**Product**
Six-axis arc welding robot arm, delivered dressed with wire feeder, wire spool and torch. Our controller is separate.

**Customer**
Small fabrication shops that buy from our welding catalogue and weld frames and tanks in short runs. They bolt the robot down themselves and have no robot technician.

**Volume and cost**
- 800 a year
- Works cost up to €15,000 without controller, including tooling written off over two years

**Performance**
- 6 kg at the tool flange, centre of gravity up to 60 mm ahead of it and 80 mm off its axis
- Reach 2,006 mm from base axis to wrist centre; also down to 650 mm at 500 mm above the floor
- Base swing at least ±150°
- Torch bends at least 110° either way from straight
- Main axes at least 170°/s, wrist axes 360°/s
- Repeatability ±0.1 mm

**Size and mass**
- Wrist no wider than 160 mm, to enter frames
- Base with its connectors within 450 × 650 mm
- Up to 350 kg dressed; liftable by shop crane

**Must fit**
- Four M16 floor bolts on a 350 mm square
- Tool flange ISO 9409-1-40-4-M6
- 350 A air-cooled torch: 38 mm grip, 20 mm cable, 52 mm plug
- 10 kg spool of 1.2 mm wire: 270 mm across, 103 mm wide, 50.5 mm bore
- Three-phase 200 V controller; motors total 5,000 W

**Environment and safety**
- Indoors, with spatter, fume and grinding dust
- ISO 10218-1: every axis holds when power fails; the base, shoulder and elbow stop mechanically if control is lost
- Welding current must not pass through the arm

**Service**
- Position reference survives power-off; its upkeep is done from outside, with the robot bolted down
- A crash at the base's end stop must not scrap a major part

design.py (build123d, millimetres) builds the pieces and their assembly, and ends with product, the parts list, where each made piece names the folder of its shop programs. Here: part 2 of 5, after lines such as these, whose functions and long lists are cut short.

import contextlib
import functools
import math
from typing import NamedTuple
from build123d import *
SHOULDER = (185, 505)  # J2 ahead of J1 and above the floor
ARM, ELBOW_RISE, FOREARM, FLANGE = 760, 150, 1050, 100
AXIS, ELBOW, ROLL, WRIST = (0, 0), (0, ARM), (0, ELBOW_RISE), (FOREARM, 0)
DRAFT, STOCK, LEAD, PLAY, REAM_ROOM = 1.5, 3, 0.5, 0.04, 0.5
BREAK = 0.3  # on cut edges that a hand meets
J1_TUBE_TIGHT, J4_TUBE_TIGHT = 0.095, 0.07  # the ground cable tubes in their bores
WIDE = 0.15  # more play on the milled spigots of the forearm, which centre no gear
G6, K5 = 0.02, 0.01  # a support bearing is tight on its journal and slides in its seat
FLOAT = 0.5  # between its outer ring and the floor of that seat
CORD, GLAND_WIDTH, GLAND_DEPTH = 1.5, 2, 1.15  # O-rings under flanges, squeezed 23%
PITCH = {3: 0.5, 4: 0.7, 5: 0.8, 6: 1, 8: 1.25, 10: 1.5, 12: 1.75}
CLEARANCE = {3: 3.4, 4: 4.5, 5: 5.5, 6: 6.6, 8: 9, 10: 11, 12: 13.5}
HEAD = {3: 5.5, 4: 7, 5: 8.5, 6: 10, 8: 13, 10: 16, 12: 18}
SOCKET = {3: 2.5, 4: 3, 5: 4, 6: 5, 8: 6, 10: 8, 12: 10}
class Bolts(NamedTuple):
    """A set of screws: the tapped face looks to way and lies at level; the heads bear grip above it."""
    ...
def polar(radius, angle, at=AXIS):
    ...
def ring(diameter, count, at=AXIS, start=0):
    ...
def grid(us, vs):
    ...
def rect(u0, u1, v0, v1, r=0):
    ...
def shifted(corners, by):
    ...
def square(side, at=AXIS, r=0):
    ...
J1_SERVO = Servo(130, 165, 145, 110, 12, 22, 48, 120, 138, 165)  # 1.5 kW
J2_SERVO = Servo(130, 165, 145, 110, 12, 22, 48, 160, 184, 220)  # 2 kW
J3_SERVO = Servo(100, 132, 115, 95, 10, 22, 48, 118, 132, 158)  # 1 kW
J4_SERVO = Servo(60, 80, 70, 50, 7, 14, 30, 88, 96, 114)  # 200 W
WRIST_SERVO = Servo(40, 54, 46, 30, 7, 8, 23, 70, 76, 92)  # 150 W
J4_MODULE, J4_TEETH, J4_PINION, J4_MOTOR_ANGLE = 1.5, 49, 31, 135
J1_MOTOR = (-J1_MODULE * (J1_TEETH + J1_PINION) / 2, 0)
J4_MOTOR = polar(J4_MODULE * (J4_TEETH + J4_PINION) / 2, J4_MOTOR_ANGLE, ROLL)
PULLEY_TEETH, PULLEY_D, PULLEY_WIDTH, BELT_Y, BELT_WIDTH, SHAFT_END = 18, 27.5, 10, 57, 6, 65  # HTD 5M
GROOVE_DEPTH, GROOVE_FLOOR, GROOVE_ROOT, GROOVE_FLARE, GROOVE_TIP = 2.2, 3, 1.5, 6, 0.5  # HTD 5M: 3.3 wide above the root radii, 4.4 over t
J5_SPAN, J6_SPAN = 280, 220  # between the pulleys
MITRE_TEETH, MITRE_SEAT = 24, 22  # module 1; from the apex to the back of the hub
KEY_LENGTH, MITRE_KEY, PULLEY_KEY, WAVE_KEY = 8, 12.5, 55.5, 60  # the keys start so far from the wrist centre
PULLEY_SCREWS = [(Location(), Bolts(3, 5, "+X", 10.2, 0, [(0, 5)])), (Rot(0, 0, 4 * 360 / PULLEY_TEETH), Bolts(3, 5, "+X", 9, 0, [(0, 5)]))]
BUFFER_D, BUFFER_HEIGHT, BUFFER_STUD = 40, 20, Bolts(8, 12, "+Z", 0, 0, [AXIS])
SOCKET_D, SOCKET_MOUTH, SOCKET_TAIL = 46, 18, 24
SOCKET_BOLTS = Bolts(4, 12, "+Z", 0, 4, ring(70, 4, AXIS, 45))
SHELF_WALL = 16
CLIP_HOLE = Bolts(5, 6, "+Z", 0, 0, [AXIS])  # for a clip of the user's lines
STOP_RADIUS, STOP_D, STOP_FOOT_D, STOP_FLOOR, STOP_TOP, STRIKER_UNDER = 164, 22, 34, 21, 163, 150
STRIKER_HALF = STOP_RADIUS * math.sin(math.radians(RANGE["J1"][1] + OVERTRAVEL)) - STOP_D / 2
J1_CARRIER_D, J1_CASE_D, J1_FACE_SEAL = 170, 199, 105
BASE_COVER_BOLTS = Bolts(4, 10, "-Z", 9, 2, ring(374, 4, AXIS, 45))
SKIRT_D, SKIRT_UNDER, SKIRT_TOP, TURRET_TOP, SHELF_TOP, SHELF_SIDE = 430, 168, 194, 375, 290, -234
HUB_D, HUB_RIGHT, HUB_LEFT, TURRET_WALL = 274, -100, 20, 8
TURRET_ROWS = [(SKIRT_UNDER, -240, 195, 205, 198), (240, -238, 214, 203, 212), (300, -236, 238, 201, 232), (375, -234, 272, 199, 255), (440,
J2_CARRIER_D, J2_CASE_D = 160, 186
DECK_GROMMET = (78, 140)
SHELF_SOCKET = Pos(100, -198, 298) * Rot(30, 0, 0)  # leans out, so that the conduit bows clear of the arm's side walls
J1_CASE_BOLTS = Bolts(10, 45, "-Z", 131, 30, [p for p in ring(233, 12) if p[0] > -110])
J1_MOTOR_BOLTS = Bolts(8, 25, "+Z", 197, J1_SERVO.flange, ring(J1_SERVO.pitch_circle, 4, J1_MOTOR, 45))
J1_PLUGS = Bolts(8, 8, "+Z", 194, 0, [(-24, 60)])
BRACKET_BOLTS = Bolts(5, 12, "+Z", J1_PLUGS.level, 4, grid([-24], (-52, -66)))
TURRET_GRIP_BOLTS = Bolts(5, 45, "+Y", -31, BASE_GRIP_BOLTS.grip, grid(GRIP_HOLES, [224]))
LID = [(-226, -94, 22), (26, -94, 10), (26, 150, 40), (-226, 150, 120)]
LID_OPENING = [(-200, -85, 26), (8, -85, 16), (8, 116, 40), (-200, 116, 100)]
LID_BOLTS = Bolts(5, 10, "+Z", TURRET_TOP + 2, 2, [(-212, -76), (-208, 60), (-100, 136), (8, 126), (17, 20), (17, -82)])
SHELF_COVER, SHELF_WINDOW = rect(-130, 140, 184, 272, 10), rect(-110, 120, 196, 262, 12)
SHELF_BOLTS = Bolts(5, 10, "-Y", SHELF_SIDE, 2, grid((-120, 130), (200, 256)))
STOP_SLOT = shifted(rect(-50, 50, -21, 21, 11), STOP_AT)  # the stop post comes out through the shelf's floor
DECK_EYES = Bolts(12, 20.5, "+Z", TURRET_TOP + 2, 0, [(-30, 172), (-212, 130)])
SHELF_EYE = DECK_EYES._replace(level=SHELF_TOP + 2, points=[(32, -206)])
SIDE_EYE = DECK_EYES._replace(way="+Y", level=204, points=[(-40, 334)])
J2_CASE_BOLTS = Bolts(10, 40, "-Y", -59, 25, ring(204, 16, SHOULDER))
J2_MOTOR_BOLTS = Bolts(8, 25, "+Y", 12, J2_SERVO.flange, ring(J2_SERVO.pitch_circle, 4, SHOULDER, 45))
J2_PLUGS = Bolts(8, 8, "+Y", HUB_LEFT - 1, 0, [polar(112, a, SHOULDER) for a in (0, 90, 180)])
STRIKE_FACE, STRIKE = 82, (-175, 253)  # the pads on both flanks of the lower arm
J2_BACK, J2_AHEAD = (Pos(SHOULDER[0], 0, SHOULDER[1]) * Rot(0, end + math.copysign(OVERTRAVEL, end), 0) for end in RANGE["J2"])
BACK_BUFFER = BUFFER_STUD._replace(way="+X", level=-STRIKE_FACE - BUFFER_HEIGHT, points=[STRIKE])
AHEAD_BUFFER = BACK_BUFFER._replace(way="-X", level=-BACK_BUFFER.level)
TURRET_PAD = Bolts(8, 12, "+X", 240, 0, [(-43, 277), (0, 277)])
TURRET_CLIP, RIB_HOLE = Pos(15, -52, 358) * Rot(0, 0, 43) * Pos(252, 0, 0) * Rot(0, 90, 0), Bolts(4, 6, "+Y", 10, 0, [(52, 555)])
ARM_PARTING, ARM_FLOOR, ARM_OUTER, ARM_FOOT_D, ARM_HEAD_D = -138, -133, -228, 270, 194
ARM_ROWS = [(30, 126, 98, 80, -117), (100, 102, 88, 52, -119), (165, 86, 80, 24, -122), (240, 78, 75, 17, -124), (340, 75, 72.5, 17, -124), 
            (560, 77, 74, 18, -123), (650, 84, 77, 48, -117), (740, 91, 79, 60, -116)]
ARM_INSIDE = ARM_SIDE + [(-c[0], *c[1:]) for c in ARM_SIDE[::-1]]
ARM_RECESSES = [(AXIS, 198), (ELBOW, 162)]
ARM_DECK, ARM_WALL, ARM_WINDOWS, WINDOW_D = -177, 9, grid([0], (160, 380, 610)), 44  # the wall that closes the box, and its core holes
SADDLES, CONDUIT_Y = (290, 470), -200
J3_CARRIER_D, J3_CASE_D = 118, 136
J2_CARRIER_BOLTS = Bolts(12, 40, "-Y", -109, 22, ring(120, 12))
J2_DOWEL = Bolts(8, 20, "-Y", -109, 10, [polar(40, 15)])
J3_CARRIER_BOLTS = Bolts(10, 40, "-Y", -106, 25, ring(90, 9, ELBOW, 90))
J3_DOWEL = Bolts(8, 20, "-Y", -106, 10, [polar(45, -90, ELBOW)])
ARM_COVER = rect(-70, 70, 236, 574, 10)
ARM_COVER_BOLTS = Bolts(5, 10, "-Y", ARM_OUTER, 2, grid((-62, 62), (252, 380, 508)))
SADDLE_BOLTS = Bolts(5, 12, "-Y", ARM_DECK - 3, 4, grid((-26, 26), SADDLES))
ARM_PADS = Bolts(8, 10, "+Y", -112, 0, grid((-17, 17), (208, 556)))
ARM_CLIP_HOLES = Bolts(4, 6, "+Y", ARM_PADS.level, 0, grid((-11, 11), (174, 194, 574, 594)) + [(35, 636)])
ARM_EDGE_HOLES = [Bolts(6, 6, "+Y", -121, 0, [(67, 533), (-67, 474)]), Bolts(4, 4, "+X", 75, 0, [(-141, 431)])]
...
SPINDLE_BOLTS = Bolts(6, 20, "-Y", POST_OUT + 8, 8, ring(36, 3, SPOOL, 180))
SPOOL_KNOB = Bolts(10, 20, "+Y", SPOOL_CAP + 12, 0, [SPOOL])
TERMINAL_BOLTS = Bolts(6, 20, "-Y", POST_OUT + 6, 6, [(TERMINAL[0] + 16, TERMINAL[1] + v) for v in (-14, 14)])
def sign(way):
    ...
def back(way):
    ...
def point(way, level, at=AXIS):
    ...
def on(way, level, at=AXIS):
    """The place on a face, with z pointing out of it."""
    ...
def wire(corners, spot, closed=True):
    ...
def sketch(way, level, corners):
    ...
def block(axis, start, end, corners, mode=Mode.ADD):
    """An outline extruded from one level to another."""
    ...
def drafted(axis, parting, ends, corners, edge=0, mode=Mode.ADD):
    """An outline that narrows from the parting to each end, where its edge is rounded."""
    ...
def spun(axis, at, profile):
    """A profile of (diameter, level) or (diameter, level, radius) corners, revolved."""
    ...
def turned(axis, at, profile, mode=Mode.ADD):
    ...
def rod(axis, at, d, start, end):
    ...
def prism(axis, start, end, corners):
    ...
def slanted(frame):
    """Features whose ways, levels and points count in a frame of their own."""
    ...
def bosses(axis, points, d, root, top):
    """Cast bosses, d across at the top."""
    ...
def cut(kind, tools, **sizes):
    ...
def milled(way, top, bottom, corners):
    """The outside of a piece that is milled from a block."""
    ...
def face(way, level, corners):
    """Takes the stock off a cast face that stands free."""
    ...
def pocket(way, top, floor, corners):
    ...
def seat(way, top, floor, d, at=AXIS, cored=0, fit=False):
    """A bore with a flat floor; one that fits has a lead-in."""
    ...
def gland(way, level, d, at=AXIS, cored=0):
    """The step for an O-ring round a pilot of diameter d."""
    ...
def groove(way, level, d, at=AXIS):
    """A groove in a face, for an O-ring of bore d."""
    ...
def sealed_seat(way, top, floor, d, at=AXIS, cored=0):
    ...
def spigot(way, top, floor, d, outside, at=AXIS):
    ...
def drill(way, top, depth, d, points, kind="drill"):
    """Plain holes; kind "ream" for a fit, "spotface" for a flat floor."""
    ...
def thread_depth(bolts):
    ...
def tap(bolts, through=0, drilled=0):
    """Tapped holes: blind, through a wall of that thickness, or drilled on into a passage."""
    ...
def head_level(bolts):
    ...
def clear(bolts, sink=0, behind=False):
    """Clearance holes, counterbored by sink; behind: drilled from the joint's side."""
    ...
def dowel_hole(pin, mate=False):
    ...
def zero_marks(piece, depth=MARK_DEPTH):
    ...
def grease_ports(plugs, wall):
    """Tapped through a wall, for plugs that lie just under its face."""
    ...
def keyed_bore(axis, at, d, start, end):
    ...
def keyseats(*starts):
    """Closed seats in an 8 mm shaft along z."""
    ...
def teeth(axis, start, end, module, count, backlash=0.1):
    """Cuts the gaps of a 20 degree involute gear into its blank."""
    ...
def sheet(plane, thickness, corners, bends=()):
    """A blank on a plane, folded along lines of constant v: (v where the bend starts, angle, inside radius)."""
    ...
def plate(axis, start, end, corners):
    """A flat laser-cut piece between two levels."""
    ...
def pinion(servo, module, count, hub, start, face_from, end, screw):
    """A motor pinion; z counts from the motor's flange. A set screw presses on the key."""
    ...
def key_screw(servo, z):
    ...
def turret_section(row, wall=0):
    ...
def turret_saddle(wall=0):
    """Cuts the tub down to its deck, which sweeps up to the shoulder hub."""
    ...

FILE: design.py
@functools.cache
def turret_skin():
    with BuildPart() as shelf:
        block("Y", SHELF_SIDE + 1, -60, [(-185, SKIRT_UNDER), (205, SKIRT_UNDER), (203, 234, 30), (191, 262, 30), (166, SHELF_TOP, 20), (-182, SHELF_TOP, 16)])
        fillet([e for e in shelf.faces().sort_by(Axis.Y)[0].edges() if e.center().Z > SKIRT_UNDER + 1], 8)
    with BuildPart() as skin:
        loft([turret_section(row) for row in TURRET_ROWS])
        turret_saddle()
        rim = [e for e in skin.edges() if e.geom_type != GeomType.LINE and all(TURRET_TOP - 1 < v.Z < TURRET_ROWS[-1][0] - 1 for v in e.vertices())]
        fillet(rim, 6)
        turned("Y", SHOULDER, [(0, HUB_RIGHT - STOCK), (HUB_D + 2, HUB_RIGHT - STOCK), (HUB_D - 2, HUB_LEFT, 8), (0, HUB_LEFT)])
        turned("Z", AXIS, [(0, 128), (258, 128), (262, SKIRT_UNDER, 6), (SKIRT_D, SKIRT_UNDER), (SKIRT_D - 2, SKIRT_TOP, 6), (409, 202, 24), (392, 246), (0, 246)])
        add(shelf.part)
        bosses("Z", [J1_MOTOR], 78, SKIRT_UNDER + 1, 137)
        flank = [(STRIKER_HALF + 8, SKIRT_UNDER + 1), (STRIKER_HALF + 8, SKIRT_UNDER), (STRIKER_HALF, SKIRT_UNDER, 5), (STRIKER_HALF - 0.5, STRIKER_UNDER, 1)]
        block("Y", 120, 178, flank + [(-c[0], *c[1:]) for c in flank[::-1]])  # the lug that meets the stop of J1
        block("Y", -70, RIB_HOLE.level, [(44, TURRET_TOP - 4), (70, TURRET_TOP - 4), (70, 566), (46, 566, 6)])  # rib behind the hub
        with slanted(J2_BACK):
            add(prism("Y", SHELF_SIDE + 14, HUB_RIGHT + 6, rect(-176, BACK_BUFFER.level, STRIKE[1] - 30, STRIKE[1] + 30, 8)))
        with slanted(J2_AHEAD):
            add(rod("X", STRIKE, BUFFER_D + 10, AHEAD_BUFFER.level, STRIKE_FACE), mode=Mode.SUBTRACT)
        drafted("Z", TURRET_TOP - 1, [LID_BOLTS.level + 2], LID)
        bosses("Z", DECK_EYES.points[:1], 32, TURRET_TOP - 1, DECK_EYES.level + 2)
        block("Z", 340, DECK_EYES.level + 2, shifted(rect(-19, 28, -28, 19, 18), DECK_EYES.points[1]))
        bosses("Z", SHELF_EYE.points, 32, SHELF_TOP - 1, SHELF_EYE.level + 2)
        bosses("Y", SIDE_EYE.points, 32, 190, SIDE_EYE.level + 2)
        with slanted(SHELF_SOCKET):
            add(prism("Z", -32, 2, square(68, r=8)))
            add(prism("Z", 2, 30, rect(-38, 38, -60, 38, 11)), mode=Mode.SUBTRACT)
        block("Y", SHELF_SIDE - 2, SHELF_SIDE + 2, SHELF_COVER)
        block("Y", 140, POST_IN + 2, rect(POST_X - 27, POST_X + 27, 288, 368, 6))
        block("X", 205, TURRET_PAD.level + 2, rect(-58, 16, 261, 293, 8))
    return skin.part


@functools.cache
def turret_room():
    with BuildPart() as room:
        loft([turret_section(row, TURRET_WALL) for row in TURRET_ROWS])
        turret_saddle(TURRET_WALL)
        block("Y", SHELF_SIDE + 11, -70, [(-170, 180), (192, 180), (192, 232, 20), (181, 257, 20), (161, SHELF_TOP - 10, 12), (-170, SHELF_TOP - 10, 8)])
        block("Z", 160, 181, square(800), Mode.SUBTRACT)
        keep = [rod("Z", AXIS, 250, 170, 196), rod("Y", SHOULDER, HUB_D - 8, -110, 32),
                prism("Z", 342, TURRET_TOP, shifted(rect(-15, 15, -15, 30, 14), DECK_EYES.points[0])), rod("Y", *SIDE_EYE.points, 30, 169, SIDE_EYE.level)]
        pads = [prism("Z", 256, SHELF_TOP, shifted(rect(-16, 16, -24, 16, 8), *SHELF_EYE.points)), prism("Z", -SHELF_WALL, 2, rect(-34, 34, -44, 34, 8)).moved(SHELF_SOCKET),
                rod("X", STRIKE, BUFFER_D + 30, STRIKE_FACE, AHEAD_BUFFER.level + 15).moved(J2_AHEAD)]
        add(keep + pads, mode=Mode.SUBTRACT)
        with slanted(J2_BACK):
            add(prism("Y", SHELF_SIDE + 23, HUB_RIGHT, rect(-196, BACK_BUFFER.level - 15, STRIKE[1] - 21, STRIKE[1] + 21, 6)))
        block("Z", 170, J1_MOTOR_BOLTS.level + 2, square(132, J1_MOTOR, 14), Mode.SUBTRACT)
        block("Y", 100, 210, [(-60, 170), (60, 170), (28, 194, 20), (-28, 194, 20)], Mode.SUBTRACT)  # backs the stop's lug
        block("X", 212, 250, rect(-54, 12, 265, 289, 8), Mode.SUBTRACT)
        block("Z", 350, 385, LID_OPENING)
        block("Y", SHELF_SIDE - 8, SHELF_SIDE + 14, SHELF_WINDOW)
    return room.part


@functools.cache
def turret_bores():
    """The cored gear chambers of J1 and J2."""
    with BuildPart() as bores:
        turned("Z", AXIS, [(0, 100), (191, 100), (193, 128), (193, 147), (186, 147), (184, 176, 4), (56, 176), (56, 200), (0, 200)])
        turned("Y", SHOULDER, [(0, -110), (246, -110), (244, -62, 6), (180, -62), (180, -35), (248, -35, 6), (248, 8, 6), (204, 8, 6), (190, -10, 6), (104, -10), (104, 30), (0, 30)])
    return bores.part


def socket_seat(depth):
    pocket("+Z", STOCK + 2, 0, square(76, r=11))
    seat("+Z", 0, -depth, SOCKET_D)
    tap(SOCKET_BOLTS)


def make_turret():
    with BuildPart() as turret:
        add(turret_skin())
        add(turret_room(), mode=Mode.SUBTRACT)
        add(turret_bores(), mode=Mode.SUBTRACT)
        # J1 reducer
        face("-Z", J1_CASE_BOLTS.level, square(264))
        seat("-Z", J1_CASE_BOLTS.level, 150, J1_CASE_D, cored=186, fit=True)
        tap(J1_CASE_BOLTS)
        pocket("-Z", SKIRT_UNDER, 182, STOP_SLOT)
        # J1 motor and grease plugs, through the lid's opening; the seal's seat is bored from below
        pocket("+Z", LID_BOLTS.level + 3, LID_BOLTS.level, rect(-232, 31, -100, 190, 11))
        pocket("+Z", 200, J1_MOTOR_BOLTS.level, square(134, J1_MOTOR, 11))
        sealed_seat("+Z", J1_MOTOR_BOLTS.level, 191, J1_SERVO.pilot, J1_MOTOR)
        seat("+Z", 191, 146, 58, J1_MOTOR)
        seat("-Z", 176, 197, 64, cored=56)
        seat("-Z", 176, 186, 75, cored=64, fit=True)
        tap(J1_MOTOR_BOLTS)
        drill("+Z", 197, 3, 14, J1_PLUGS.points, "spotface")
        tap(J1_PLUGS, drilled=19)
        pocket("+Z", 197, BRACKET_BOLTS.level, rect(-36, -12, -74, -31, 5.5))
        tap(BRACKET_BOLTS)
        tap(LID_BOLTS, through=TURRET_WALL + 3)
        for eyes in (DECK_EYES, SHELF_EYE):
            drill("+Z", eyes.level + 3, 3, 34, eyes.points, "spotface")
            tap(eyes)
        seat("+Z", TURRET_TOP + 16, TURRET_TOP - TURRET_WALL - 1, 34, DECK_GROMMET)
        # harness outlet and side cover on the shelf
        with slanted(SHELF_SOCKET):
            socket_seat(36)
        face("-Y", SHELF_SIDE, rect(-134, 144, 180, 276))
        tap(SHELF_BOLTS, through=11)
        # J2 reducer, buffers and motor; both pilots are bored from the reducer's side
        seat("-Y", HUB_RIGHT - 4, HUB_RIGHT, HUB_D + 6, SHOULDER, cored=240)
        seat("-Y", -63, J2_CASE_BOLTS.level, 226, SHOULDER, cored=180)
        seat("-Y", J2_CASE_BOLTS.level, -34, J2_CASE_D, SHOULDER, cored=180, fit=True)
        tap(J2_CASE_BOLTS)
        for frame, buffer in ((J2_BACK, BACK_BUFFER), (J2_AHEAD, AHEAD_BUFFER)):
            with slanted(frame):
                tap(buffer, through=15)
        pocket("+Y", HUB_LEFT + 6, J2_MOTOR_BOLTS.level, square(140, SHOULDER, 20))
        seat("-Y", -10, J2_MOTOR_BOLTS.level, J2_SERVO.pilot, SHOULDER, cored=104, fit=True)
        gland("+Y", J2_MOTOR_BOLTS.level, J2_SERVO.pilot, SHOULDER, cored=104)
        tap(J2_MOTOR_BOLTS)
        drill("+Y", HUB_LEFT + 1, 2, 14, J2_PLUGS.points, "spotface")
        tap(J2_PLUGS, through=11)
        # pads for the spool post, a lifting eye and the user's fittings
        face("+Y", POST_IN, rect(-60, POST_X + 30, 285, 371))
        tap(POST_BOLTS)
        tap(SIDE_EYE)
        pocket("+X", TURRET_PAD.level + 3, TURRET_PAD.level, rect(-64, 22, 256, 296, 11))
        tap(TURRET_PAD)
        tap(RIB_HOLE)
        with slanted(TURRET_CLIP):
            tap(CLIP_HOLE, through=TURRET_WALL + 4)
        zero_marks("turret")
    return turret.part


def cover_plate(bolts, corners):
    with BuildPart() as cover:
        plate(bolts.way[-1], bolts.level, head_level(bolts), corners)
        clear(bolts)
    return cover.part


def make_base_cover():
    return cover_plate(BASE_COVER_BOLTS, square(384, r=187))


def make_turret_lid():
    return cover_plate(LID_BOLTS, LID)


def make_harness_bracket():  # it holds the upper clamp over the cable tube
    with BuildPart() as bracket:
        outline = [(-34, -73, 8), (-14, -73, 8), (-14, -22, 4), (36, -22, 3), (36, 4, 3), (-34, 4, 3)]
        sheet(Plane.XY.offset(BRACKET_BOLTS.level), 4, outline, [(TURRET_GRIP_BOLTS.level - 8, 90, 4)])
        clear(BRACKET_BOLTS)
        tap(TURRET_GRIP_BOLTS, through=4)
    return bracket.part


def make_shelf_cover():
    return cover_plate(SHELF_BOLTS, SHELF_COVER)


# ================================================================ lower arm
def arm_section(z, half, outer, strip, edge):
    side = [(outer, ARM_OUTER - STOCK, 3), (half, ARM_PARTING), (half - 0.6, edge, 10), (strip, -112, 20)]
    return sketch("Z", z, side + [(-c[0], *c[1:]) for c in side[::-1]])


@functools.cache
def arm_skin():
    with BuildPart() as skin:
        loft([arm_section(*row) for row in ARM_ROWS])
        for at, d, inner, taper in ((AXIS, ARM_FOOT_D, -100, 56), (ELBOW, ARM_HEAD_D, -98, 24)):
            turned("Y", at, [(0, ARM_OUTER - 2), (d - taper, ARM_OUTER - 2), (d, ARM_PARTING), (d - 2, inner), (0, inner)])
        # the side walls run out toward both hubs
        block("X", -150, 150, [(-146, -150), (-148, -70, 80), (-216, 60, 260), (-232, 160), (-250, 160), (-250, -150)], Mode.SUBTRACT)
        block("X", -150, 150, [(-232, 576), (-222, 605, 60), (-178, 668, 100), (-156, 740, 160), (-146, 870), (-250, 870), (-250, 576)], Mode.SUBTRACT)
        block("X", -STRIKE_FACE, STRIKE_FACE, square(50, STRIKE, 8))
        for buffer in J3_BUFFERS:
            bosses("X", buffer.points, BUFFER_D + 2, 70 * sign(buffer.way), buffer.level)
    return skin.part


@functools.cache
def arm_room():
    """The cable channel, open toward the cover, and the recesses for the two bolt rings."""
    with BuildPart() as room:
        add([rod("Y", at, d, ARM_FLOOR, ARM_OUTER - 8) for at, d in ARM_RECESSES])
        fillet(room.edges().group_by(Axis.Y)[-1], 6)
        block("Y", ARM_DECK, ARM_OUTER - 8, ARM_INSIDE)
        for z in SADDLES:
            block("Y", ARM_DECK + 1, SADDLE_BOLTS.level - 2, rect(-36, 36, z - 9, z + 9, 4), Mode.SUBTRACT)
        for x, z in ARM_COVER_BOLTS.points:
            block("Y", ARM_DECK + 1, ARM_OUTER - 9, rect(*sorted((x * 0.86, x * 1.5)), z - 10, z + 10, 9), Mode.SUBTRACT)
    return room.part


@functools.cache
def arm_hollow():
    """The inside of the closed box that runs from hub to hub and takes the arm's twist."""
    with BuildPart() as hollow:
        roof = ARM_DECK + ARM_WALL
        block("Y", -110, ARM_DECK, ARM_INSIDE)
        block("Z", 0, ARM, [(-90, -136), (-17, -122, 20), (17, -122, 20), (90, -136), (90, -180), (-90, -180)], Mode.INTERSECT)
        block("X", -100, 100, [(-100, 90), (roof, 90, 6), (roof, 650, 40), (roof + 9, 686, 6), (-100, 686)], Mode.INTERSECT)
        add([rod("Y", at, d + 2 * ARM_WALL, -100, ARM_OUTER) for at, d in ARM_RECESSES], mode=Mode.SUBTRACT)
        for low, high in ((164, 220), (544, 604)):  # behind the tapped holes of the inner face
            block("Y", -110, ARM_FLOOR, rect(-28, 28, low, high, 8), Mode.SUBTRACT)
        add(rod("X", *J3_BUFFERS[0].points, 24, 54, 80), mode=Mode.SUBTRACT)
        add([rod("Y", at, WINDOW_D, roof + 1, ARM_OUTER - 40) for at in ARM_WINDOWS])
    return hollow.part


def make_lower_arm():
    with BuildPart() as arm:
        add(arm_skin())
        add([arm_room(), arm_hollow()], mode=Mode.SUBTRACT)
        for bolts, pin, at, hub, pilot, level in ((J2_CARRIER_BOLTS, J2_DOWEL, AXIS, ARM_FOOT_D, J2_CARRIER_D, -103), (J3_CARRIER_BOLTS, J3_DOWEL, ELBOW, ARM_HEAD_D, J3_CARRIER_D, -101)):
            face("+Y", level, square(hub + 2, at))
            seat("+Y", level, bolts.level, pilot, at, fit=True)
            dowel_hole(pin, mate=True)
            clear(bolts, 3)
        for holes in (ARM_PADS, ARM_CLIP_HOLES, *ARM_EDGE_HOLES, *J3_BUFFERS):
            tap(holes)
        zero_marks("lower arm")
        face("-Y", ARM_OUTER, rect(-125, 125, 40, 625))
        tap(ARM_COVER_BOLTS)
        for z in SADDLES:
            pocket("-Y", SADDLE_BOLTS.level - 3, SADDLE_BOLTS.level, rect(-42, 42, z - 16, z + 16, 11))
        tap(SADDLE_BOLTS, through=ARM_WALL + 3)
    return arm.part


def make_arm_cover():
    return cover_plate(ARM_COVER_BOLTS, ARM_COVER)


# ================================================================ elbow housing
def barrel_section(x, half, low, high):
    return Face(Wire([Edge.make_ellipse((high - low) / 2, half, Plane((x, 0, (low + high) / 2), x_dir=(0, 0, 1), z_dir=(1, 0, 0)))]))


@functools.cache
def elbow_skin():
    with BuildPart() as skin:
        loft([barrel_section(*row) for row in BARREL_ROWS])
        drafted("Y", -1, [DRUM_RIGHT - STOCK], DRUM)
        drafted("Y", -1, [DRUM_LEFT], DRUM, 6)
        drafted("Y", -1, [BOX_STEP, 30], HARNESS_BOX)
        drafted("Y", -1, [BOX_SIDE - 2], BOX_END)
        drafted("Y", -1, [-192], rect(198, 242, 83, 120, 8))  # meets the front buffer
        drafted("Y", -1, [WEB_OUT], [(-62, 70, 10), (90, 40, 10), (200, 110, 10), (200, 240, 10), (128, 240, 10)])
        drafted("Y", -1, [-36, 42], rect(196, 256, 230, 289, 5), 3)
        drafted("Y", 100, [INDEX_PAD.level + 2], rect(242, 258, ELBOW_RISE - 16, ELBOW_RISE + 16, 3))
        drafted("Y", 90, [ELBOW_PAD.level + 2], rect(160, 200, 116, 140, 6))
    return skin.part


@functools.cache
def elbow_room():
    with BuildPart() as room:
        # the hollow belly, and the corner between the harness box and the J4 gears
        loft([barrel_section(x, half - ELBOW_WALL, low + ELBOW_WALL, high - ELBOW_WALL) for x, half, low, high in BARREL_ROWS])
        block("Y", -84, 70, [(56, -60), (185, -60), (185, 104), (56, 104)], Mode.INTERSECT)
        block("Y", WEB_OUT - 6, -36, rect(197, 224, 150, 273, 8))
        add([rod("Y", AXIS, 194, -110, 3), rod("X", ROLL, 202, 190, 230)], mode=Mode.SUBTRACT)
        block("Y", WEB_IN + 3, 20, rect(150, 185, 220, 275, 8))
        # the open back round the J4 motor, with the scalloped left wall
        loft([sketch("X", x, [(WEB_IN + 2, 92, 26), (left, 92, 36), (left, 244, 70), (WEB_IN + 2, 244, 10)]) for x, left in ((10, 44), (186, 92))])
        block("Y", WEB_IN + 2, 125, [(158, 300), (158, 190, 45), (112, 152, 45), (56, 152, 16), (8, 102, 40), (-70, 96), (-70, 300)])
        block("Y", WEB_IN + 7, WEB_IN, [(-40, 106, 11), (42, 106, 11), (130, 182, 11), (130, 296, 11), (-40, 296, 11)])  # seat of the feeder stand
        # gear chamber of J4
        turned("X", ROLL, [(0, J4_FLOOR), (182, J4_FLOOR, 5), (184, 275), (0, 275)])
        # gear chamber and motor pocket of J3
        turned("Y", AXIS, [(0, -115), (158, -115), (158, -67), (130, -67), (130, -43), (176, -43, 5), (176, -24, 5), (89, -24), (89, 5), (0, 5)])
        block("Y", 2, 125, rect(-68, 68, -86, 68, 45))
        block("Y", 2, DRUM_LEFT - ELBOW_WALL, [(93, -93, 92), (93, 80, 30), (-93, 78, 10), (-93, -93, 92)])
        # harness box, and the cable ways from it to the motors
        block("Y", BOX_STEP + ELBOW_WALL, WEB_OUT - 2, rect(139, 219, 117, 269, 24))
        block("Y", BOX_SIDE - 8, BOX_STEP + ELBOW_WALL, [(145, 180, 10), (197, 128, 10), (219, 128, 10), (219, 269, 24), (145, 269, 24)])
        block("Y", WEB_OUT - 4, -60, rect(141, 184, 119, 186, 14))
        block("Z", 40, 110, rect(26, 58, 12, 42, 12))
    return room.part

def make_elbow_housing():
    with BuildPart() as housing:
        add(elbow_skin())
        add(elbow_room(), mode=Mode.SUBTRACT)
        # J3 reducer and motor
        pocket("-Y", WEB_OUT - 1, DRUM_RIGHT, [(107, -107, 104), (107, 103, 100), (-107, 103, 12), (-107, -107, 104)])
        seat("-Y", DRUM_RIGHT, J3_CASE_BOLTS.level, 164, cored=130)
        seat("-Y", J3_CASE_BOLTS.level, -42, J3_CASE_D, cored=130, fit=True)
        tap(J3_CASE_BOLTS)
        pocket("+Y", 3, J3_MOTOR_BOLTS.level, rect(-66, 66, -70, 66, 44))
        sealed_seat("+Y", J3_MOTOR_BOLTS.level, -6, J3_SERVO.pilot, cored=89)
        tap(J3_MOTOR_BOLTS)
        tap(J3_PLUGS, drilled=26)
        # J4 cap, seal and motor
        face("+X", BARREL_FRONT, square(BARREL_D + 4, ROLL))
        sealed_seat("+X", BARREL_FRONT, 254, ROLL_PILOT, ROLL, cored=183)
        tap(ROLL_CAP_BOLTS)
        seat("+X", J4_FLOOR + 1, 185, 28, ROLL)
        seat("+X", J4_FLOOR, 194, 35, ROLL, cored=28, fit=True)
        pocket("-X", 185, J4_MOTOR_BOLTS.level, square(64, J4_MOTOR, 11))
        seat("+X", J4_FLOOR, 187, J4_SERVO.pilot, J4_MOTOR, fit=True)
        gland("-X", J4_MOTOR_BOLTS.level, J4_SERVO.pilot, J4_MOTOR, J4_SERVO.pilot)
        tap(J4_MOTOR_BOLTS)
        seat("-X", 185, REAR_FOOT_BOLTS.level, 44, polar(27, REAR_GRIP_ANGLE, ROLL))
        tap(REAR_FOOT_BOLTS)
        grease_ports(J4_PLUGS, 18)
        # harness box
        face("-Y", BOX_SIDE, BOX_END)
        tap(BOX_BOLTS)
        with slanted(BOX_SOCKET):
            socket_seat(19)
        drill("+X", SENSOR_SOCKET.level + 3, 3, 20, SENSOR_SOCKET.points, "spotface")
        tap(SENSOR_SOCKET, through=14)
        # seats for the welding gear
        clear(STAND_BOLTS, 6)
        face("+Z", HOLDER_BOLTS.level, rect(190, 260, -40, 46))
        tap(HOLDER_BOLTS)
        face("+Y", ELBOW_PAD.level, rect(158, 260, 114, 168))
        tap(ELBOW_PAD)
        tap(INDEX_PAD)
        with slanted(DRUM_CLIP):
            tap(CLIP_HOLE, through=ELBOW_WALL + 2)
        zero_marks("elbow housing")
    return housing.part


def make_box_cover():
    return cover_plate(BOX_BOLTS, [(197, 108, 9), (228, 108, 9), (228, 278, 9), (130, 278, 9), (130, 175, 9)])


def flutes(cup, wall=0):
    """The scallops in the motor cap's lower corners, with rounded rims."""
    foot, floor, top = FLUTE_D + 2 * wall, FLUTE_FLOOR - wall, CAP_END + 1
    add([spun("Y", at, [(0, floor), (foot, floor, 2 + wall), (foot + 3, top), (0, top)]) for at in CAP_FLUTES], mode=Mode.SUBTRACT)
    fillet([e for e in cup.edges(Select.NEW) if e.center().Y < CAP_END - wall - 1], FLUTE_RIM - wall)


def make_motor_cap():
    with BuildPart() as inside:
        drafted("Y", CAP_RIM, [CAP_END - CAP_WALL], rect(-62, 62, -80, 62, 39))
        flutes(inside, CAP_WALL)
        fillet(inside.faces().sort_by(Axis.Y)[-1].edges(), CAP_WALL / 2)
        turned("Y", AXIS, [(0, CAP_END - 4), (109, CAP_END - 4), (108, CAP_END + 6, CAP_WALL / 2), (0, CAP_END + 6)])
        fillet(inside.edges(Select.NEW), CAP_WALL / 2)
    with BuildPart() as cap:
        drafted("Y", CAP_RIM, [CAP_END], rect(-65, 65, -83, 65, 42))
        flutes(cap)
        fillet(cap.faces().sort_by(Axis.Y)[-1].edges(), 4)
        turned("Y", AXIS, [(0, CAP_END - 1), (115, CAP_END - 1), (114, CAP_END + 9, 3), (0, CAP_END + 9)])
        add(inside.part, mode=Mode.SUBTRACT)
        clear(CAP_BOLTS)
    return cap.part


def make_roll_cap():
    with BuildPart() as cap:
        turned("X", ROLL, [(90, 275), (J4_OUTPUT_D + 2, 275), (J4_OUTPUT_D + 2, 259), (J4_CASE_D, 259), (J4_CASE_D, 256, -LEAD), (ROLL_PILOT - 2 * PLAY, 256, -LEAD),
                           (ROLL_PILOT - 2 * PLAY, BARREL_FRONT), (BARREL_D, BARREL_FRONT, -1), (BARREL_D, 278, 4), (186, 290), (100 + G6, 290, -LEAD), (100 + G6, 280 - FLOAT), (90, 280 - FLOAT, -1)])
        clear(ROLL_CAP_BOLTS, 17)
        groove(J4_CASE_BOLTS.way, J4_CASE_BOLTS.level, J4_CASE_SEAL, ROLL)
        tap(J4_CASE_BOLTS)
        zero_marks("roll cap")
    return cap.part


def make_j4_gear():
    with BuildPart() as gear:
        tip = J4_MODULE * (J4_TEETH + 2)
        turned("X", AXIS, [(30, 207, -LEAD), (tip, 207), (tip, 219), (48, 219, -LEAD), (48, 217), (30, 217)])
        clear(J4_GEAR_BOLTS)
        teeth("X", 207, 219, J4_MODULE, J4_TEETH)
    return gear.part


def make_j4_pinion():
    return pinion(J4_SERVO, J4_MODULE, J4_PINION, 30, 7, 18, 32, key_screw(J4_SERVO, 12.5))


# ================================================================ forearm
def make_roll_hub():  # the guide tube is pressed home on the step in its bore, and an O-ring lies on the step of its pilot
    with BuildPart() as hub:
        step, nose, end = HUB_PILOT_FLOOR + GLAND_DEPTH, HUB_PILOT - 2 * GLAND_WIDTH, HUB_PILOT_FLOOR + 0.15
        pilot = [(nose, end, -0.3), (nose, step), (HUB_PILOT - PLAY, step, -0.3), (HUB_PILOT - PLAY, 272)]
        outside = [*pilot, (80 + K5, 272, -1), (80 + K5, 290), (86, 290), (86, 292), (COLLAR_PILOT - PLAY, 292, -LEAD), (COLLAR_PILOT - PLAY, 308, -1)]
        turned("X", AXIS, outside + [(J4_TUBE_BORE, 308, 3), (J4_TUBE_BORE, J4_TUBE_END), (J4_TUBE, J4_TUBE_END), (J4_TUBE, end, -LEAD)])
        clear(ROLL_HUB_BOLTS, 7)
        tap(COLLAR_BOLTS, through=16)
        dowel_hole(ROLL_HUB_DOWEL, mate=True)
        dowel_hole(COLLAR_DOWEL)
    return hub.part


def make_guide_tube():
    with BuildPart() as tube:
        turned("X", AXIS, [(J4_TUBE_BORE, J4_TUBE_START, -LEAD), (J4_TUBE - 0.1, J4_TUBE_START, -1), (J4_TUBE - 0.1, 246), (J4_TUBE + J4_TUBE_TIGHT, 247),
                           (J4_TUBE + J4_TUBE_TIGHT, J4_TUBE_END, -LEAD), (J4_TUBE_BORE, J4_TUBE_END, -LEAD)])
    return tube.part


def make_lead_bracket():
    with BuildPart() as bracket:
        sheet(Plane.XY, 3, [(-14, -39, 6), (14, -39, 6), (14, 1.5, 3), (-14, 1.5, 3)], [(LEAD_GRIP_BOLTS.level - 6, 90, 3)])
        clear(LEAD_FOOT_BOLTS)
        tap(LEAD_GRIP_BOLTS, through=3)
    return bracket.part


def make_collar():
    with BuildPart() as collar:
        outside = [(COLLAR_D, 292, -1), (COLLAR_D, 326, -BREAK), (COLLAR_D - 1, 326), (COLLAR_D - 1, 334, -BREAK), (COLLAR_D - 2, 334), (COLLAR_D - 2, 347, 6), (127, 366), (126, 374, -LEAD)]
        turned("X", AXIS, [(70, 352, -BREAK), (118, 352), (118, 308), (COLLAR_PILOT, 308), (COLLAR_PILOT, 292, -LEAD), *outside, (120, 374, -LEAD), (120, TUBE_START), (70, TUBE_START, -BREAK)])
        clear(COLLAR_BOLTS, 16)
        clear(TUBE_BOLTS, behind=True)
        dowel_hole(COLLAR_DOWEL, mate=True)
        dowel_hole(TUBE_DOWEL, mate=True)
        zero_marks("collar")
    return collar.part


@functools.cache
def tube_skin():
    with BuildPart() as skin:
        turned("X", AXIS, [(0, TUBE_START - 5), (124, TUBE_START - 5), (124, 382), (120, 388), *TUBE_ROWS, (140, TUBE_END + 5), (0, TUBE_END + 5)])
        block("Y", -80, 80, [(TUBE_START - 2, 75), (TUBE_START - 4, 0), (TUBE_START - 2, -75), (TUBE_END + 2, -75), (TUBE_END + 4, 0), (TUBE_END + 2, 75)], Mode.INTERSECT)
    return skin.part


@functools.cache
def tube_room():
    with BuildPart() as room:
        turned("X", AXIS, [(0, 328), (80, 330), (80, 386), (108, 404, 10), (109, 450), (118, 550), (120, 574, 10), (98, 590), (98, 645), (0, 647)])
        block("Y", -16, 16, [(574, 64), (592, 24, 6), (FRONT_FOOT_BOLTS.level + STOCK, 24, 2), (FRONT_FOOT_BOLTS.level + STOCK + 1, 64)], Mode.SUBTRACT)  # lug for the lead bracket
    return room.part


def make_forearm_tube():
    with BuildPart() as tube:
        add(tube_skin())
        add(tube_room(), mode=Mode.SUBTRACT)
        face("-X", TUBE_START, square(128))
        spigot("-X", TUBE_START, 376, 120 - WIDE - PLAY, 130)
        tap(TUBE_BOLTS)
        face("+X", TUBE_END, square(144))
        seat("+X", TUBE_END, FRONT_FOOT_BOLTS.level, FORK_SPIGOT, cored=46, fit=True)
        tap(FRONT_FOOT_BOLTS)
        tap(FORK_BOLTS)
        dowel_hole(TUBE_DOWEL)
        dowel_hole(FORK_DOWEL)
    return tube.part


def fork_outline(half, rear=FORK_REAR, corner=22):
    return [(rear, -half, corner), (FOREARM + half, -half, half - 0.5), (FOREARM + half, half, half - 0.5), (rear, half, corner)]


@functools.cache
def fork_skin():
    with BuildPart() as skin:
        side = FORK_SIDE + 2
        loft([sketch("Y", y, fork_outline(FORK_NOSE + crown, FORK_REAR - 4 * crown, 22 + 4 * crown)) for y, crown in ((-side, 0), (0, 5), (side, 0))])
        turned("X", AXIS, [(0, TUBE_END - 8.5), (140, TUBE_END - 6), (140, TUBE_END + 4), (134, 650, 20), (104, 690, 60), (92, 730), (0, 730)])
    return skin.part


@functools.cache
def fork_room():
    with BuildPart() as room:
        turned("X", AXIS, [(0, 568), (88, 570), (88, 650, 20), (70, 690, 30), (44, 750), (0, 750)])
        block("Y", -50, 50, rect(728, 880, -24, 24, 8))  # motor bay
        for span in (J5_SPAN, J6_SPAN):  # ways for the motors' plugs
            block("Y", -50, 50, rect(FOREARM - span - 7.5, FOREARM - span + 7.5, -32, 32, 3))
        block("Y", -30, 30, [(712, -38, 12), (886, -40, 12), (960, 0, 12), (886, 40, 12), (712, 38, 12)])
        for side in (-1, 1):
            block("Y", side * (LEDGE + 2), side * 62, rect(722, 1000, -35, 35, 12))
    return room.part


@functools.cache
def fork_gap():
    """The room between the cheeks, scooped out above and below for the folded wrist."""
    with BuildPart() as gap:
        loft([sketch("Z", z, [(x, -y, r), (1125, -y), (1125, y), (x, y, r)]) for z, x, y, r in SCOOP_ROWS], ruled=True)
        block("Y", -SCOOP_RIB_WIDTH / 2, SCOOP_RIB_WIDTH / 2, SCOOP_RIB + [(c[0], -c[1], *c[2:]) for c in SCOOP_RIB[::-1]], Mode.SUBTRACT)
    return gap.part


def make_fork():
    with BuildPart() as fork:
        add(fork_skin())
        add([fork_room(), fork_gap()], mode=Mode.SUBTRACT)
        face("-X", TUBE_END - 4, square(144))
        spigot("-X", TUBE_END - 4, TUBE_END, FORK_SPIGOT - WIDE - PLAY, 144)
        clear(FORK_BOLTS, behind=True)
        dowel_hole(FORK_DOWEL, mate=True)
        for y, z in FORK_BOLTS.points:  # notches for the screws' heads
            way, height, across = ("Y", y, z) if abs(y) > abs(z) else ("Z", z, y)
            side = math.copysign(1, height)
            pocket("+-"[height < 0] + way, side * 68, height - side * 5.5, rect(head_level(FORK_BOLTS), 684, across - 8, across + 8, 3.1))
        for bolts, ledge in zip(COVER_BOLTS, MOTOR_PLATE_BOLTS[::-1]):
            pocket(bolts.way, bolts.level + sign(bolts.way) * STOCK, bolts.level, rect(FORK_REAR - 6, 1102, -52, 52, 11))
            tap(bolts)
            middle = sum(x for x, _ in ledge.points) / 4
            pocket(ledge.way, bolts.level, ledge.level, rect(middle - 30, middle + 30, -36.5, 36.5, 5.5))
            tap(ledge)
        for way in ("+Z", "-Z"):
            pocket(way, sign(way) * 54, 0, rect(970, 1120, -FORK_GAP, FORK_GAP, 11))
        seat("-Y", -FORK_SIDE, J5_CASE_BOLTS.level, J5_FLANGE_D + 1, WRIST)
        seat("-Y", J5_CASE_BOLTS.level, -35, J5_CASE_D, WRIST, fit=True)
        tap(J5_CASE_BOLTS, through=9)
        seat("+Y", FORK_SIDE, TRUNNION_BOLTS.level, 67, WRIST)
        seat("+Y", TRUNNION_BOLTS.level, 35, 44, WRIST, fit=True)
        tap(TRUNNION_BOLTS, through=9)
        zero_marks("fork")
    return fork.part


@functools.cache
def cover_skin():
    with BuildPart() as skin:
        drafted("Y", FORK_SIDE - 1.5, [FORK_SIDE + 5], fork_outline(FORK_NOSE - 0.5, FORK_REAR + 2), 1.5)
        drafted("Y", FORK_SIDE, [COVER_TOP], [(712, -37, 24), (1092, -37, 36.5), (1092, 37, 36.5), (712, 37, 24)], 10)
        drafted("Y", FORK_SIDE - 2, [COVER_TOP - 3.2], [(716, -33, 20), (1088, -33, 32.5), (1088, 33, 32.5), (716, 33, 20)], 7, Mode.SUBTRACT)
    return skin.part


def make_fork_cover():
    with BuildPart() as cover:
        add(cover_skin())
        face("-Y", FORK_SIDE, rect(FORK_REAR, 1100, -50, 50))
        clear(COVER_BOLTS[0], 2)
    return cover.part


def make_motor_plate():  # the slots set the belt's tension
    with BuildPart() as carrier:
        plate("Z", 0, 3, rect(-23, 23, -35.5, 35.5, 3))
        drill("+Z", 3, 3, WRIST_SERVO.pilot + 0.3, [AXIS])
        clear(WRIST_MOTOR_BOLTS)
        for u, v in MOTOR_PLATE_SLOTS:
            pocket("+Z", 3, 0, rect(u - 4.5, u + 4.5, v - 2.25, v + 2.25, 2.25))
    return carrier.part


def pulley_outline():
    """The grooves, with flared flanks and rounded tips; between them the outline runs just outside the turned rim."""
    root, tip = PULLEY_D / 2 - GROOVE_DEPTH, PULLEY_D / 2 - 0.05
    flank = [(root, GROOVE_FLOOR / 2, GROOVE_ROOT), (tip, GROOVE_FLOOR / 2 + (tip - root) * math.tan(math.radians(GROOVE_FLARE)), GROOVE_TIP)]
    groove = [(u, -v, r) for u, v, r in flank[::-1]] + flank
    return [(*polar(v, angle + 90, polar(u, angle)), r) for angle in range(0, 360, 360 // PULLEY_TEETH) for u, v, r in groove]


def make_pulley():  # a belt's two pulleys have their flanges on opposite sides; the set screws lie under the floors of two grooves
    with BuildPart() as pulley:
        turned("Z", AXIS, [(8 + G6, 0, -0.3), (31, 0), (31, 1), (PULLEY_D, 1), (PULLEY_D, PULLEY_WIDTH), (8 + G6, PULLEY_WIDTH, -0.3)])
        grooves = rod("Z", AXIS, 32, 1, PULLEY_WIDTH) - prism("Z", 0, PULLEY_WIDTH + 1, pulley_outline())
        cut("grooves", grooves, way="+Z", top=PULLEY_WIDTH, floor=1, corners=pulley_outline())
        keyed_bore("Z", AXIS, 8, 0, PULLEY_WIDTH)
        for frame, screw in PULLEY_SCREWS:
            with slanted(frame):
                tap(screw._replace(level=12.8), through=10)
    return pulley.part


def bearing_bores(mouth, shoulder, *between):
    """The seats of two 688 bearings, the inner one behind a mitre gear."""
    between = between or [(13, shoulder)]
    return [(SLIP_SEAT, mouth, -0.3), (SLIP_SEAT, shoulder), *between, (between[-1][0], MITRE_SEAT + 5), (SMALL_SEAT, MITRE_SEAT + 5), (SMALL_SEAT, MITRE_SEAT, -0.3)]


def make_trunnion():
    with BuildPart() as trunnion:
        outside = [(30 + K5, MITRE_SEAT, -1), (30 + K5, WRIST_HALF), (33, WRIST_HALF), (33, FORK_GAP), (44 - PLAY, FORK_GAP, -LEAD), (44 - PLAY, 45), (66, 45, -LEAD), (66, FORK_SIDE, -LEAD)]
        seal_seat = [(CROSS_SEAL[1], CROSS_BEARING, -0.3), (CROSS_SEAL[1], CROSS_SEAL_AT), (12.8, CROSS_SEAL_AT)]
        turned("Y", WRIST, outside + bearing_bores(FORK_SIDE, CROSS_BEARING, *seal_seat))
        clear(TRUNNION_BOLTS, 5)
        tap(TRUNNION_JACKS, through=9)
    return trunnion.part


def journals(bearing):
    """A mitre gear's shaft, from its tip to the collar that the outer bearing is pressed against."""
    return [(0, 10), (SLIP_JOURNAL, 10, -LEAD), (SLIP_JOURNAL, bearing - 1), (JOURNAL, bearing), (JOURNAL, bearing + 5), (10, bearing + 5)]


def make_cross_shaft():  # z counts from the wrist centre
    with BuildPart() as shaft:
        collar = SHAFT_END - PULLEY_WIDTH
        turned("Z", AXIS, journals(CROSS_BEARING) + [(10, collar), (SLIP_JOURNAL, collar), (SLIP_JOURNAL, SHAFT_END, -LEAD), (0, SHAFT_END)])
        keyseats(MITRE_KEY, PULLEY_KEY)
    return shaft.part


# ================================================================ wrist
@functools.cache
def wrist_skin():
    with BuildPart() as skin:
        side, half = WRIST_HALF + 1.5, WRIST_HALF
        turned("Y", AXIS, [(0, -side), (WRIST_D - 2, -side, 3), (WRIST_D, 0), (WRIST_D - 2, side, 3), (0, side)])
        block("X", 8, WRIST_FRONT + 2, [(-half, -half, NOSE_R), (0, -half - 1), (half, -half, NOSE_R), (half, half, NOSE_R), (0, half + 1), (-half, half, NOSE_R)])
    return skin.part


@functools.cache
def wrist_room():
    with BuildPart() as room:
        turned("Y", AXIS, [(0, CHAMBER_FLOOR + STOCK), (35, CHAMBER_FLOOR + STOCK, 3), (32, 60), (0, 60)])
        turned("X", AXIS, [(0, 0), (21, 0), (21, CARTRIDGE_SEAT + STOCK), (41, CARTRIDGE_SEAT + STOCK), (41, 75), (0, 75)])
    return room.part


def make_wrist_body():
    with BuildPart() as body:
        add(wrist_skin())
        add(wrist_room(), mode=Mode.SUBTRACT)
        for way in ("-Y", "+Y"):
            face(way, sign(way) * WRIST_HALF, square(WRIST_D + 2))
        seat("-Y", -WRIST_HALF, J5_SHOULDER + 1, J5_CASE_D + 2)
        seat("-Y", J5_SHOULDER + 1, J5_NOSE + 1, J5_NOSE_D + 2)
        seat("-Y", J5_NOSE + 1, J5_FACE, WAVE_OUTPUT, fit=True)
        drill("-Y", J5_FACE, CHAMBER_FLOOR - J5_FACE, J5_DOWEL.size, J5_DOWEL.points, "ream")
        seat("+Y", WRIST_HALF, CHAMBER_FLOOR, 39, cored=0)
        clear(J5_OUTPUT_BOLTS, CHAMBER_FLOOR - head_level(J5_OUTPUT_BOLTS), behind=True)
        seat("+Y", WRIST_HALF, 30 - FLOAT, 42 + G6, cored=39, fit=True)
        face("+X", WRIST_FRONT, square(80))
        seat("+X", WRIST_FRONT, J6_BACK, J6_CASE_D, cored=41, fit=True)
        seat("+X", J6_BACK, CARTRIDGE_SEAT, CARTRIDGE_FLANGE_D, cored=21)
        seat("+X", CARTRIDGE_SEAT, 10, CARTRIDGE_D, cored=21, fit=True)
        tap(J6_CASE_BOLTS)
        tap(NOSE_BOLTS)
        tap(WRIST_CLIP_HOLE)
        grease_ports(MITRE_PLUGS, 23)
        zero_marks("wrist body")
    return body.part


def make_cartridge():  # the J6 reducer presses it home through an O-ring
    with BuildPart() as cartridge:
        step, nose, end, body, rim = J6_BACK - GLAND_DEPTH, CARTRIDGE_FLANGE_D - 2 * GLAND_WIDTH, J6_BACK - 0.15, CARTRIDGE_D - PLAY, CARTRIDGE_FLANGE_D - 0.4
        outside = [(body, MITRE_SEAT, -LEAD), (body, CARTRIDGE_SEAT), (rim, CARTRIDGE_SEAT), (rim, step), (nose, step), (nose, end, -0.3)]
        turned("X", AXIS, outside + bearing_bores(end, TWIST_BEARING))
    return cartridge.part


def make_twist_shaft():  # z counts from the wrist centre
    with BuildPart() as shaft:
        turned("Z", AXIS, journals(TWIST_BEARING) + [(10, J6_WAVE[0]), (SLIP_JOURNAL, J6_WAVE[0]), (SLIP_JOURNAL, WAVE_SCREW.level, -LEAD), (0, WAVE_SCREW.level)])
        keyseats(MITRE_KEY, WAVE_KEY)
        tap(WAVE_SCREW)
    return shaft.part


def make_nose_cap():
    with BuildPart() as cap:
        milled("-X", WRIST_FRONT, NOSE_END, square(2 * WRIST_HALF, r=NOSE_R))
        seat("-X", WRIST_FRONT, NOSE_END + 0.5, J6_NOSE_D + 1.5)
        seat("-X", WRIST_FRONT, NOSE_END - 1.5, J6_CASE_D + 1, cored=J6_NOSE_D + 1.5)
        clear(NOSE_BOLTS, 5)
        zero_marks("nose cap", 6)
    return cap.part


def make_tool_flange():  # ISO 9409-1-40-4-M6
    with BuildPart() as flange:
        turned("X", AXIS, [(14, J6_FACE), (WAVE_OUTPUT, J6_FACE), (WAVE_OUTPUT, 86, -LEAD), (64, 86, -LEAD), (64, FLANGE, -1), (25, FLANGE, -LEAD), (25, 94), (14, 94)])
        clear(FLANGE_BOLTS, 4)
        tap(TOOL_BOLTS, through=14)
        dowel_hole(TOOL_DOWEL)
        dowel_hole(FLANGE_DOWEL, mate=True)
        zero_marks("tool flange")
    return flange.part


# ================================================================ mounts of the welding gear
def make_insulator():
    with BuildPart() as disc:
        turned("X", AXIS, [(0, 96), (24.9, 96, -LEAD), (24.9, FLANGE), (68, FLANGE, -1), (68, BRACKET_BACK, -1), (0, BRACKET_BACK)])
        drill("-X", FLANGE, 10, CLEARANCE[6], TOOL_BOLTS.points)
        dowel_hole(TOOL_DOWEL, mate=True)
        dowel_hole(BRACKET_DOWELS)
    return disc.part


def make_torch_bracket():
    with BuildPart() as bracket:
        outline = [(-32, -32, 31), (32, -32, 31), (32, 30, 40), (25, 55, 40), (25, 166, 8), (-25, 166, 8), (-25, 55, 40), (-32, 30, 40)]
        sheet(Plane(on("+X", BRACKET_BACK)), 6, outline, [(BRACKET_FACE - 14, 90, 8)])
        drill("+X", BRACKET_FRONT, 6, 8.5, TOOL_BOLTS.points)  # for the insulating bushes
        clear(TORCH_CLAMP_BOLTS)
        for pins in (BRACKET_DOWELS, CLAMP_DOWELS):
            drill(back(pins.way), pins.level, 6, pins.size, pins.points, "ream")
    return bracket.part


def make_torch_clamp():  # two screws across the slit squeeze the torch
    with BuildPart() as clamp:
        outline = [(22, BRACKET_FACE, 2), (22, 114, 12), (33, 126, 6), (33, 176, 4), (-26, 176, 14), (-26, 126, 6), (-22, 114, 12), (-22, BRACKET_FACE, 2)]
        milled("+X", CLAMP_TO, CLAMP_FROM, outline)
        seat("+X", CLAMP_TO, CLAMP_FROM - 0.5, TORCH_GRIP, TORCH, fit=True)
        tap(TORCH_CLAMP_BOLTS)
        dowel_hole(CLAMP_DOWELS)
        dowel_hole(TORCH_DOWEL)
        clear(PINCH_BOLTS._replace(level=TORCH[1] + 2, grip=PINCH_BOLTS.grip - 4), 15.5)
        tap(PINCH_BOLTS)
        pocket("+Y", 33, 18, rect(CLAMP_FROM - 3, CLAMP_TO + 3, TORCH[1] - 2, TORCH[1] + 2, 1.6))
    return clamp.part


def on_tray(x, z):
    """A point of the elbow housing, as the tray's frame has it."""
    return polar(math.hypot(x, z - TRAY_HEIGHT), math.degrees(math.atan2(z - TRAY_HEIGHT, x)) - TRAY_TILT)


def make_feeder_stand():
    with BuildPart() as stand:
        outline = [(-26, -165, 6), (7, -169, 6), (104, -111, 10), (104, 138, 8), (-100, 138, 8), (-100, -34, 10), (-40, -62, 30)]
        sheet(Plane(on("-Y", WEB_IN + 6)), 6, outline, [(-18, -90, 8)])
        tap(STAND_BOLTS._replace(points=[on_tray(*p) for p in STAND_BOLTS.points]), through=6)
        clear(FEEDER_BOLTS)
        drill("-Y", WEB_IN, 6, 36, [(66, -58)])  # for the user's lines
        drill("-Y", WEB_IN, 6, 10, [(92, -42)])
    return stand.part


def make_feeder_tray():
    with BuildPart() as tray:
        sheet(Plane.XY.offset(-4), 4, rect(-138, 148, -84, 120, 4), [(92, -90, 4)])
        drill("+Z", 0, 4, CLEARANCE[8], FEEDER_BOLTS.points)
        tap(GUIDE_BOLTS, through=4)
        tap(Bolts(5, 4, "+Y", 100, 0, grid((-95, -20, 55, 125), [-18])), through=4)
    return tray.part


def make_cable_guide():
    with BuildPart() as guide:
        sheet(Plane((0, 0, 0), x_dir=(0, 1, 0), z_dir=(0, 0, 1)), 4, rect(GUIDE_MIDDLE - 28, GUIDE_MIDDLE + 28, 108, 346, 6), [(GUIDE_KNEE, -GUIDE_SLOPE, 6), (232, -150, 32)])
        clear(GUIDE_BOLTS)
        with slanted(GUIDE_LEG):
            tap(GUIDE_SADDLE_BOLTS, through=4)
    return guide.part


def make_rod_holder():
    with BuildPart() as holder:
        milled("+X", 248, 210, [(-28, HOLDER_BOLTS.level, 1), (36, HOLDER_BOLTS.level, 1), (36, 308, 4), (-28, 308, 4)])
        drill("+X", 248, 38, ROD_D + 0.2, [ROD_FOOT])
        clear(HOLDER_BOLTS, 9)
        tap(ROD_SCREW._replace(level=308), through=9)
        tap(ROD_CROSS_SCREW, through=ROD_CROSS_SCREW.level - HOLDER_BOLTS.level)
    return holder.part

def make_hanger_rod():
    with BuildPart() as hanger_rod:
        path = wire(ROD_PATH, lambda p: point("Y", ROD_FOOT[0], p), closed=False)
        sweep(Face(Wire.make_circle(ROD_D / 2, Plane(on("+X", ROD_PATH[0][0], ROD_FOOT)))), path)
        drill("+Z", ROD_CROSS_SCREW.level, 2 * ROD_D, 5.2, ROD_CROSS_SCREW.points)
    return hanger_rod.part


def make_spool_post():
    with BuildPart() as post:
        width, _, wall, corner = POST_SECTION
        block("Z", *POST_SPAN, rect(POST_X - width / 2, POST_X + width / 2, POST_IN, POST_OUT, corner))
        block("Z", *POST_SPAN, rect(POST_X - width / 2 + wall, POST_X + width / 2 - wall, POST_IN + wall, POST_OUT - wall, corner - wall), Mode.SUBTRACT)
        for bolts, far_wall in ((POST_BOLTS, POST_OUT), (SPOOL_PLATE_BOLTS, POST_IN)):
            drill(bolts.way, far_wall, wall, HEAD[bolts.size] + 2, bolts.points)  # lets the head through
            clear(bolts)
    return post.part


def make_spool_plate():
    with BuildPart() as carrier:
        plate("Y", POST_OUT, POST_OUT + 6, [(62, 452, 8), (116, 452, 8), (116, 580, 20), (60, 612, 40), (-218, 658, 12), (-218, 598, 12), (-10, 545, 60)])
        tap(SPOOL_PLATE_BOLTS, through=6)
        clear(SPINDLE_BOLTS)
        clear(TERMINAL_BOLTS)
    return carrier.part


def make_spindle():
    with BuildPart() as spindle:
        root, end = SPINDLE_BOLTS.level, SPOOL_KNOB.level
        turned("Y", SPOOL, [(0, root), (64, root, -LEAD), (64, SPOOL_BACK, -LEAD), (SPINDLE_D, SPOOL_BACK), (SPINDLE_D, SPINDLE_END, -1.5), (SPINDLE_NOSE, SPINDLE_END, 1), (SPINDLE_NOSE, end, -LEAD), (0, end)])
        tap(SPINDLE_BOLTS)
        tap(SPOOL_KNOB)
        dowel_hole(CAP_PIN)
    return spindle.part


def make_spool_cap():  # it slides on the spindle's nose, with 5 of travel
    with BuildPart() as cap:
        hub, front, floor, slide = SPINDLE_END + 5, SPOOL_CAP + 10, SPOOL_KNOB.level - SPRING_FITTED, SPINDLE_NOSE + 0.3
        outside = [(SPINDLE_D - 0.4, hub, -1), (SPINDLE_D - 0.4, SPOOL_CAP), (124, SPOOL_CAP, -1), (124, front - 5), (104, front)]
        turned("Y", SPOOL, outside + [(SPRING_D + 3, front, -LEAD), (SPRING_D + 3, floor), (slide, floor), (slide, hub, -LEAD)])
        drill("-Y", hub, 14, CAP_PIN.size + 0.3, CAP_PIN.points, "blind")
    return cap.part


def make_drag_spring():
    return make_ring(SPRING_D - 2 * SPRING_WIRE, SPRING_D, SPRING_FITTED)


# ================================================================ bought parts
def bore(bolts, depth=0):
    """The tapped holes of a bought unit."""
    drill(bolts.way, bolts.level, depth or thread_depth(bolts), bolts.size, bolts.points)


def threads(*sets):
    return [{"male": False, "d": b.size, "pitch": PITCH[b.size], "from": point(b.way, b.level, p), "to": point(b.way, b.level - sign(b.way) * thread_depth(b), p)} for b in sets for p in b.points]


def stud(bolts, at=Location()):
    return [{"male": True, "d": bolts.size, "pitch": PITCH[bolts.size], "from": at.position, "to": (at * Pos(0, 0, -bolts.length)).position}]


def hexagon(across):
    return ring(across / math.cos(math.radians(30)), 6)


@functools.cache
def make_screw(size, length):
    with BuildPart() as screw:
        turned("Z", AXIS, [(0, -length), (size, -length, -min(0.12 * size, 0.6)), (size, 0), (HEAD[size], 0), (HEAD[size], size, -size / 10), (0, size)])
        block("Z", 0.45 * size, size, hexagon(SOCKET[size]), Mode.SUBTRACT)
    return screw.part


@functools.cache
def make_set_screw(size, length):
    with BuildPart() as screw:
        turned("Z", AXIS, [(0, -length), (size, -length, -min(0.12 * size, 0.6)), (size, 0), (0, 0)])
        block("Z", -0.4 * length, 0, hexagon(size / 2), Mode.SUBTRACT)
    return screw.part
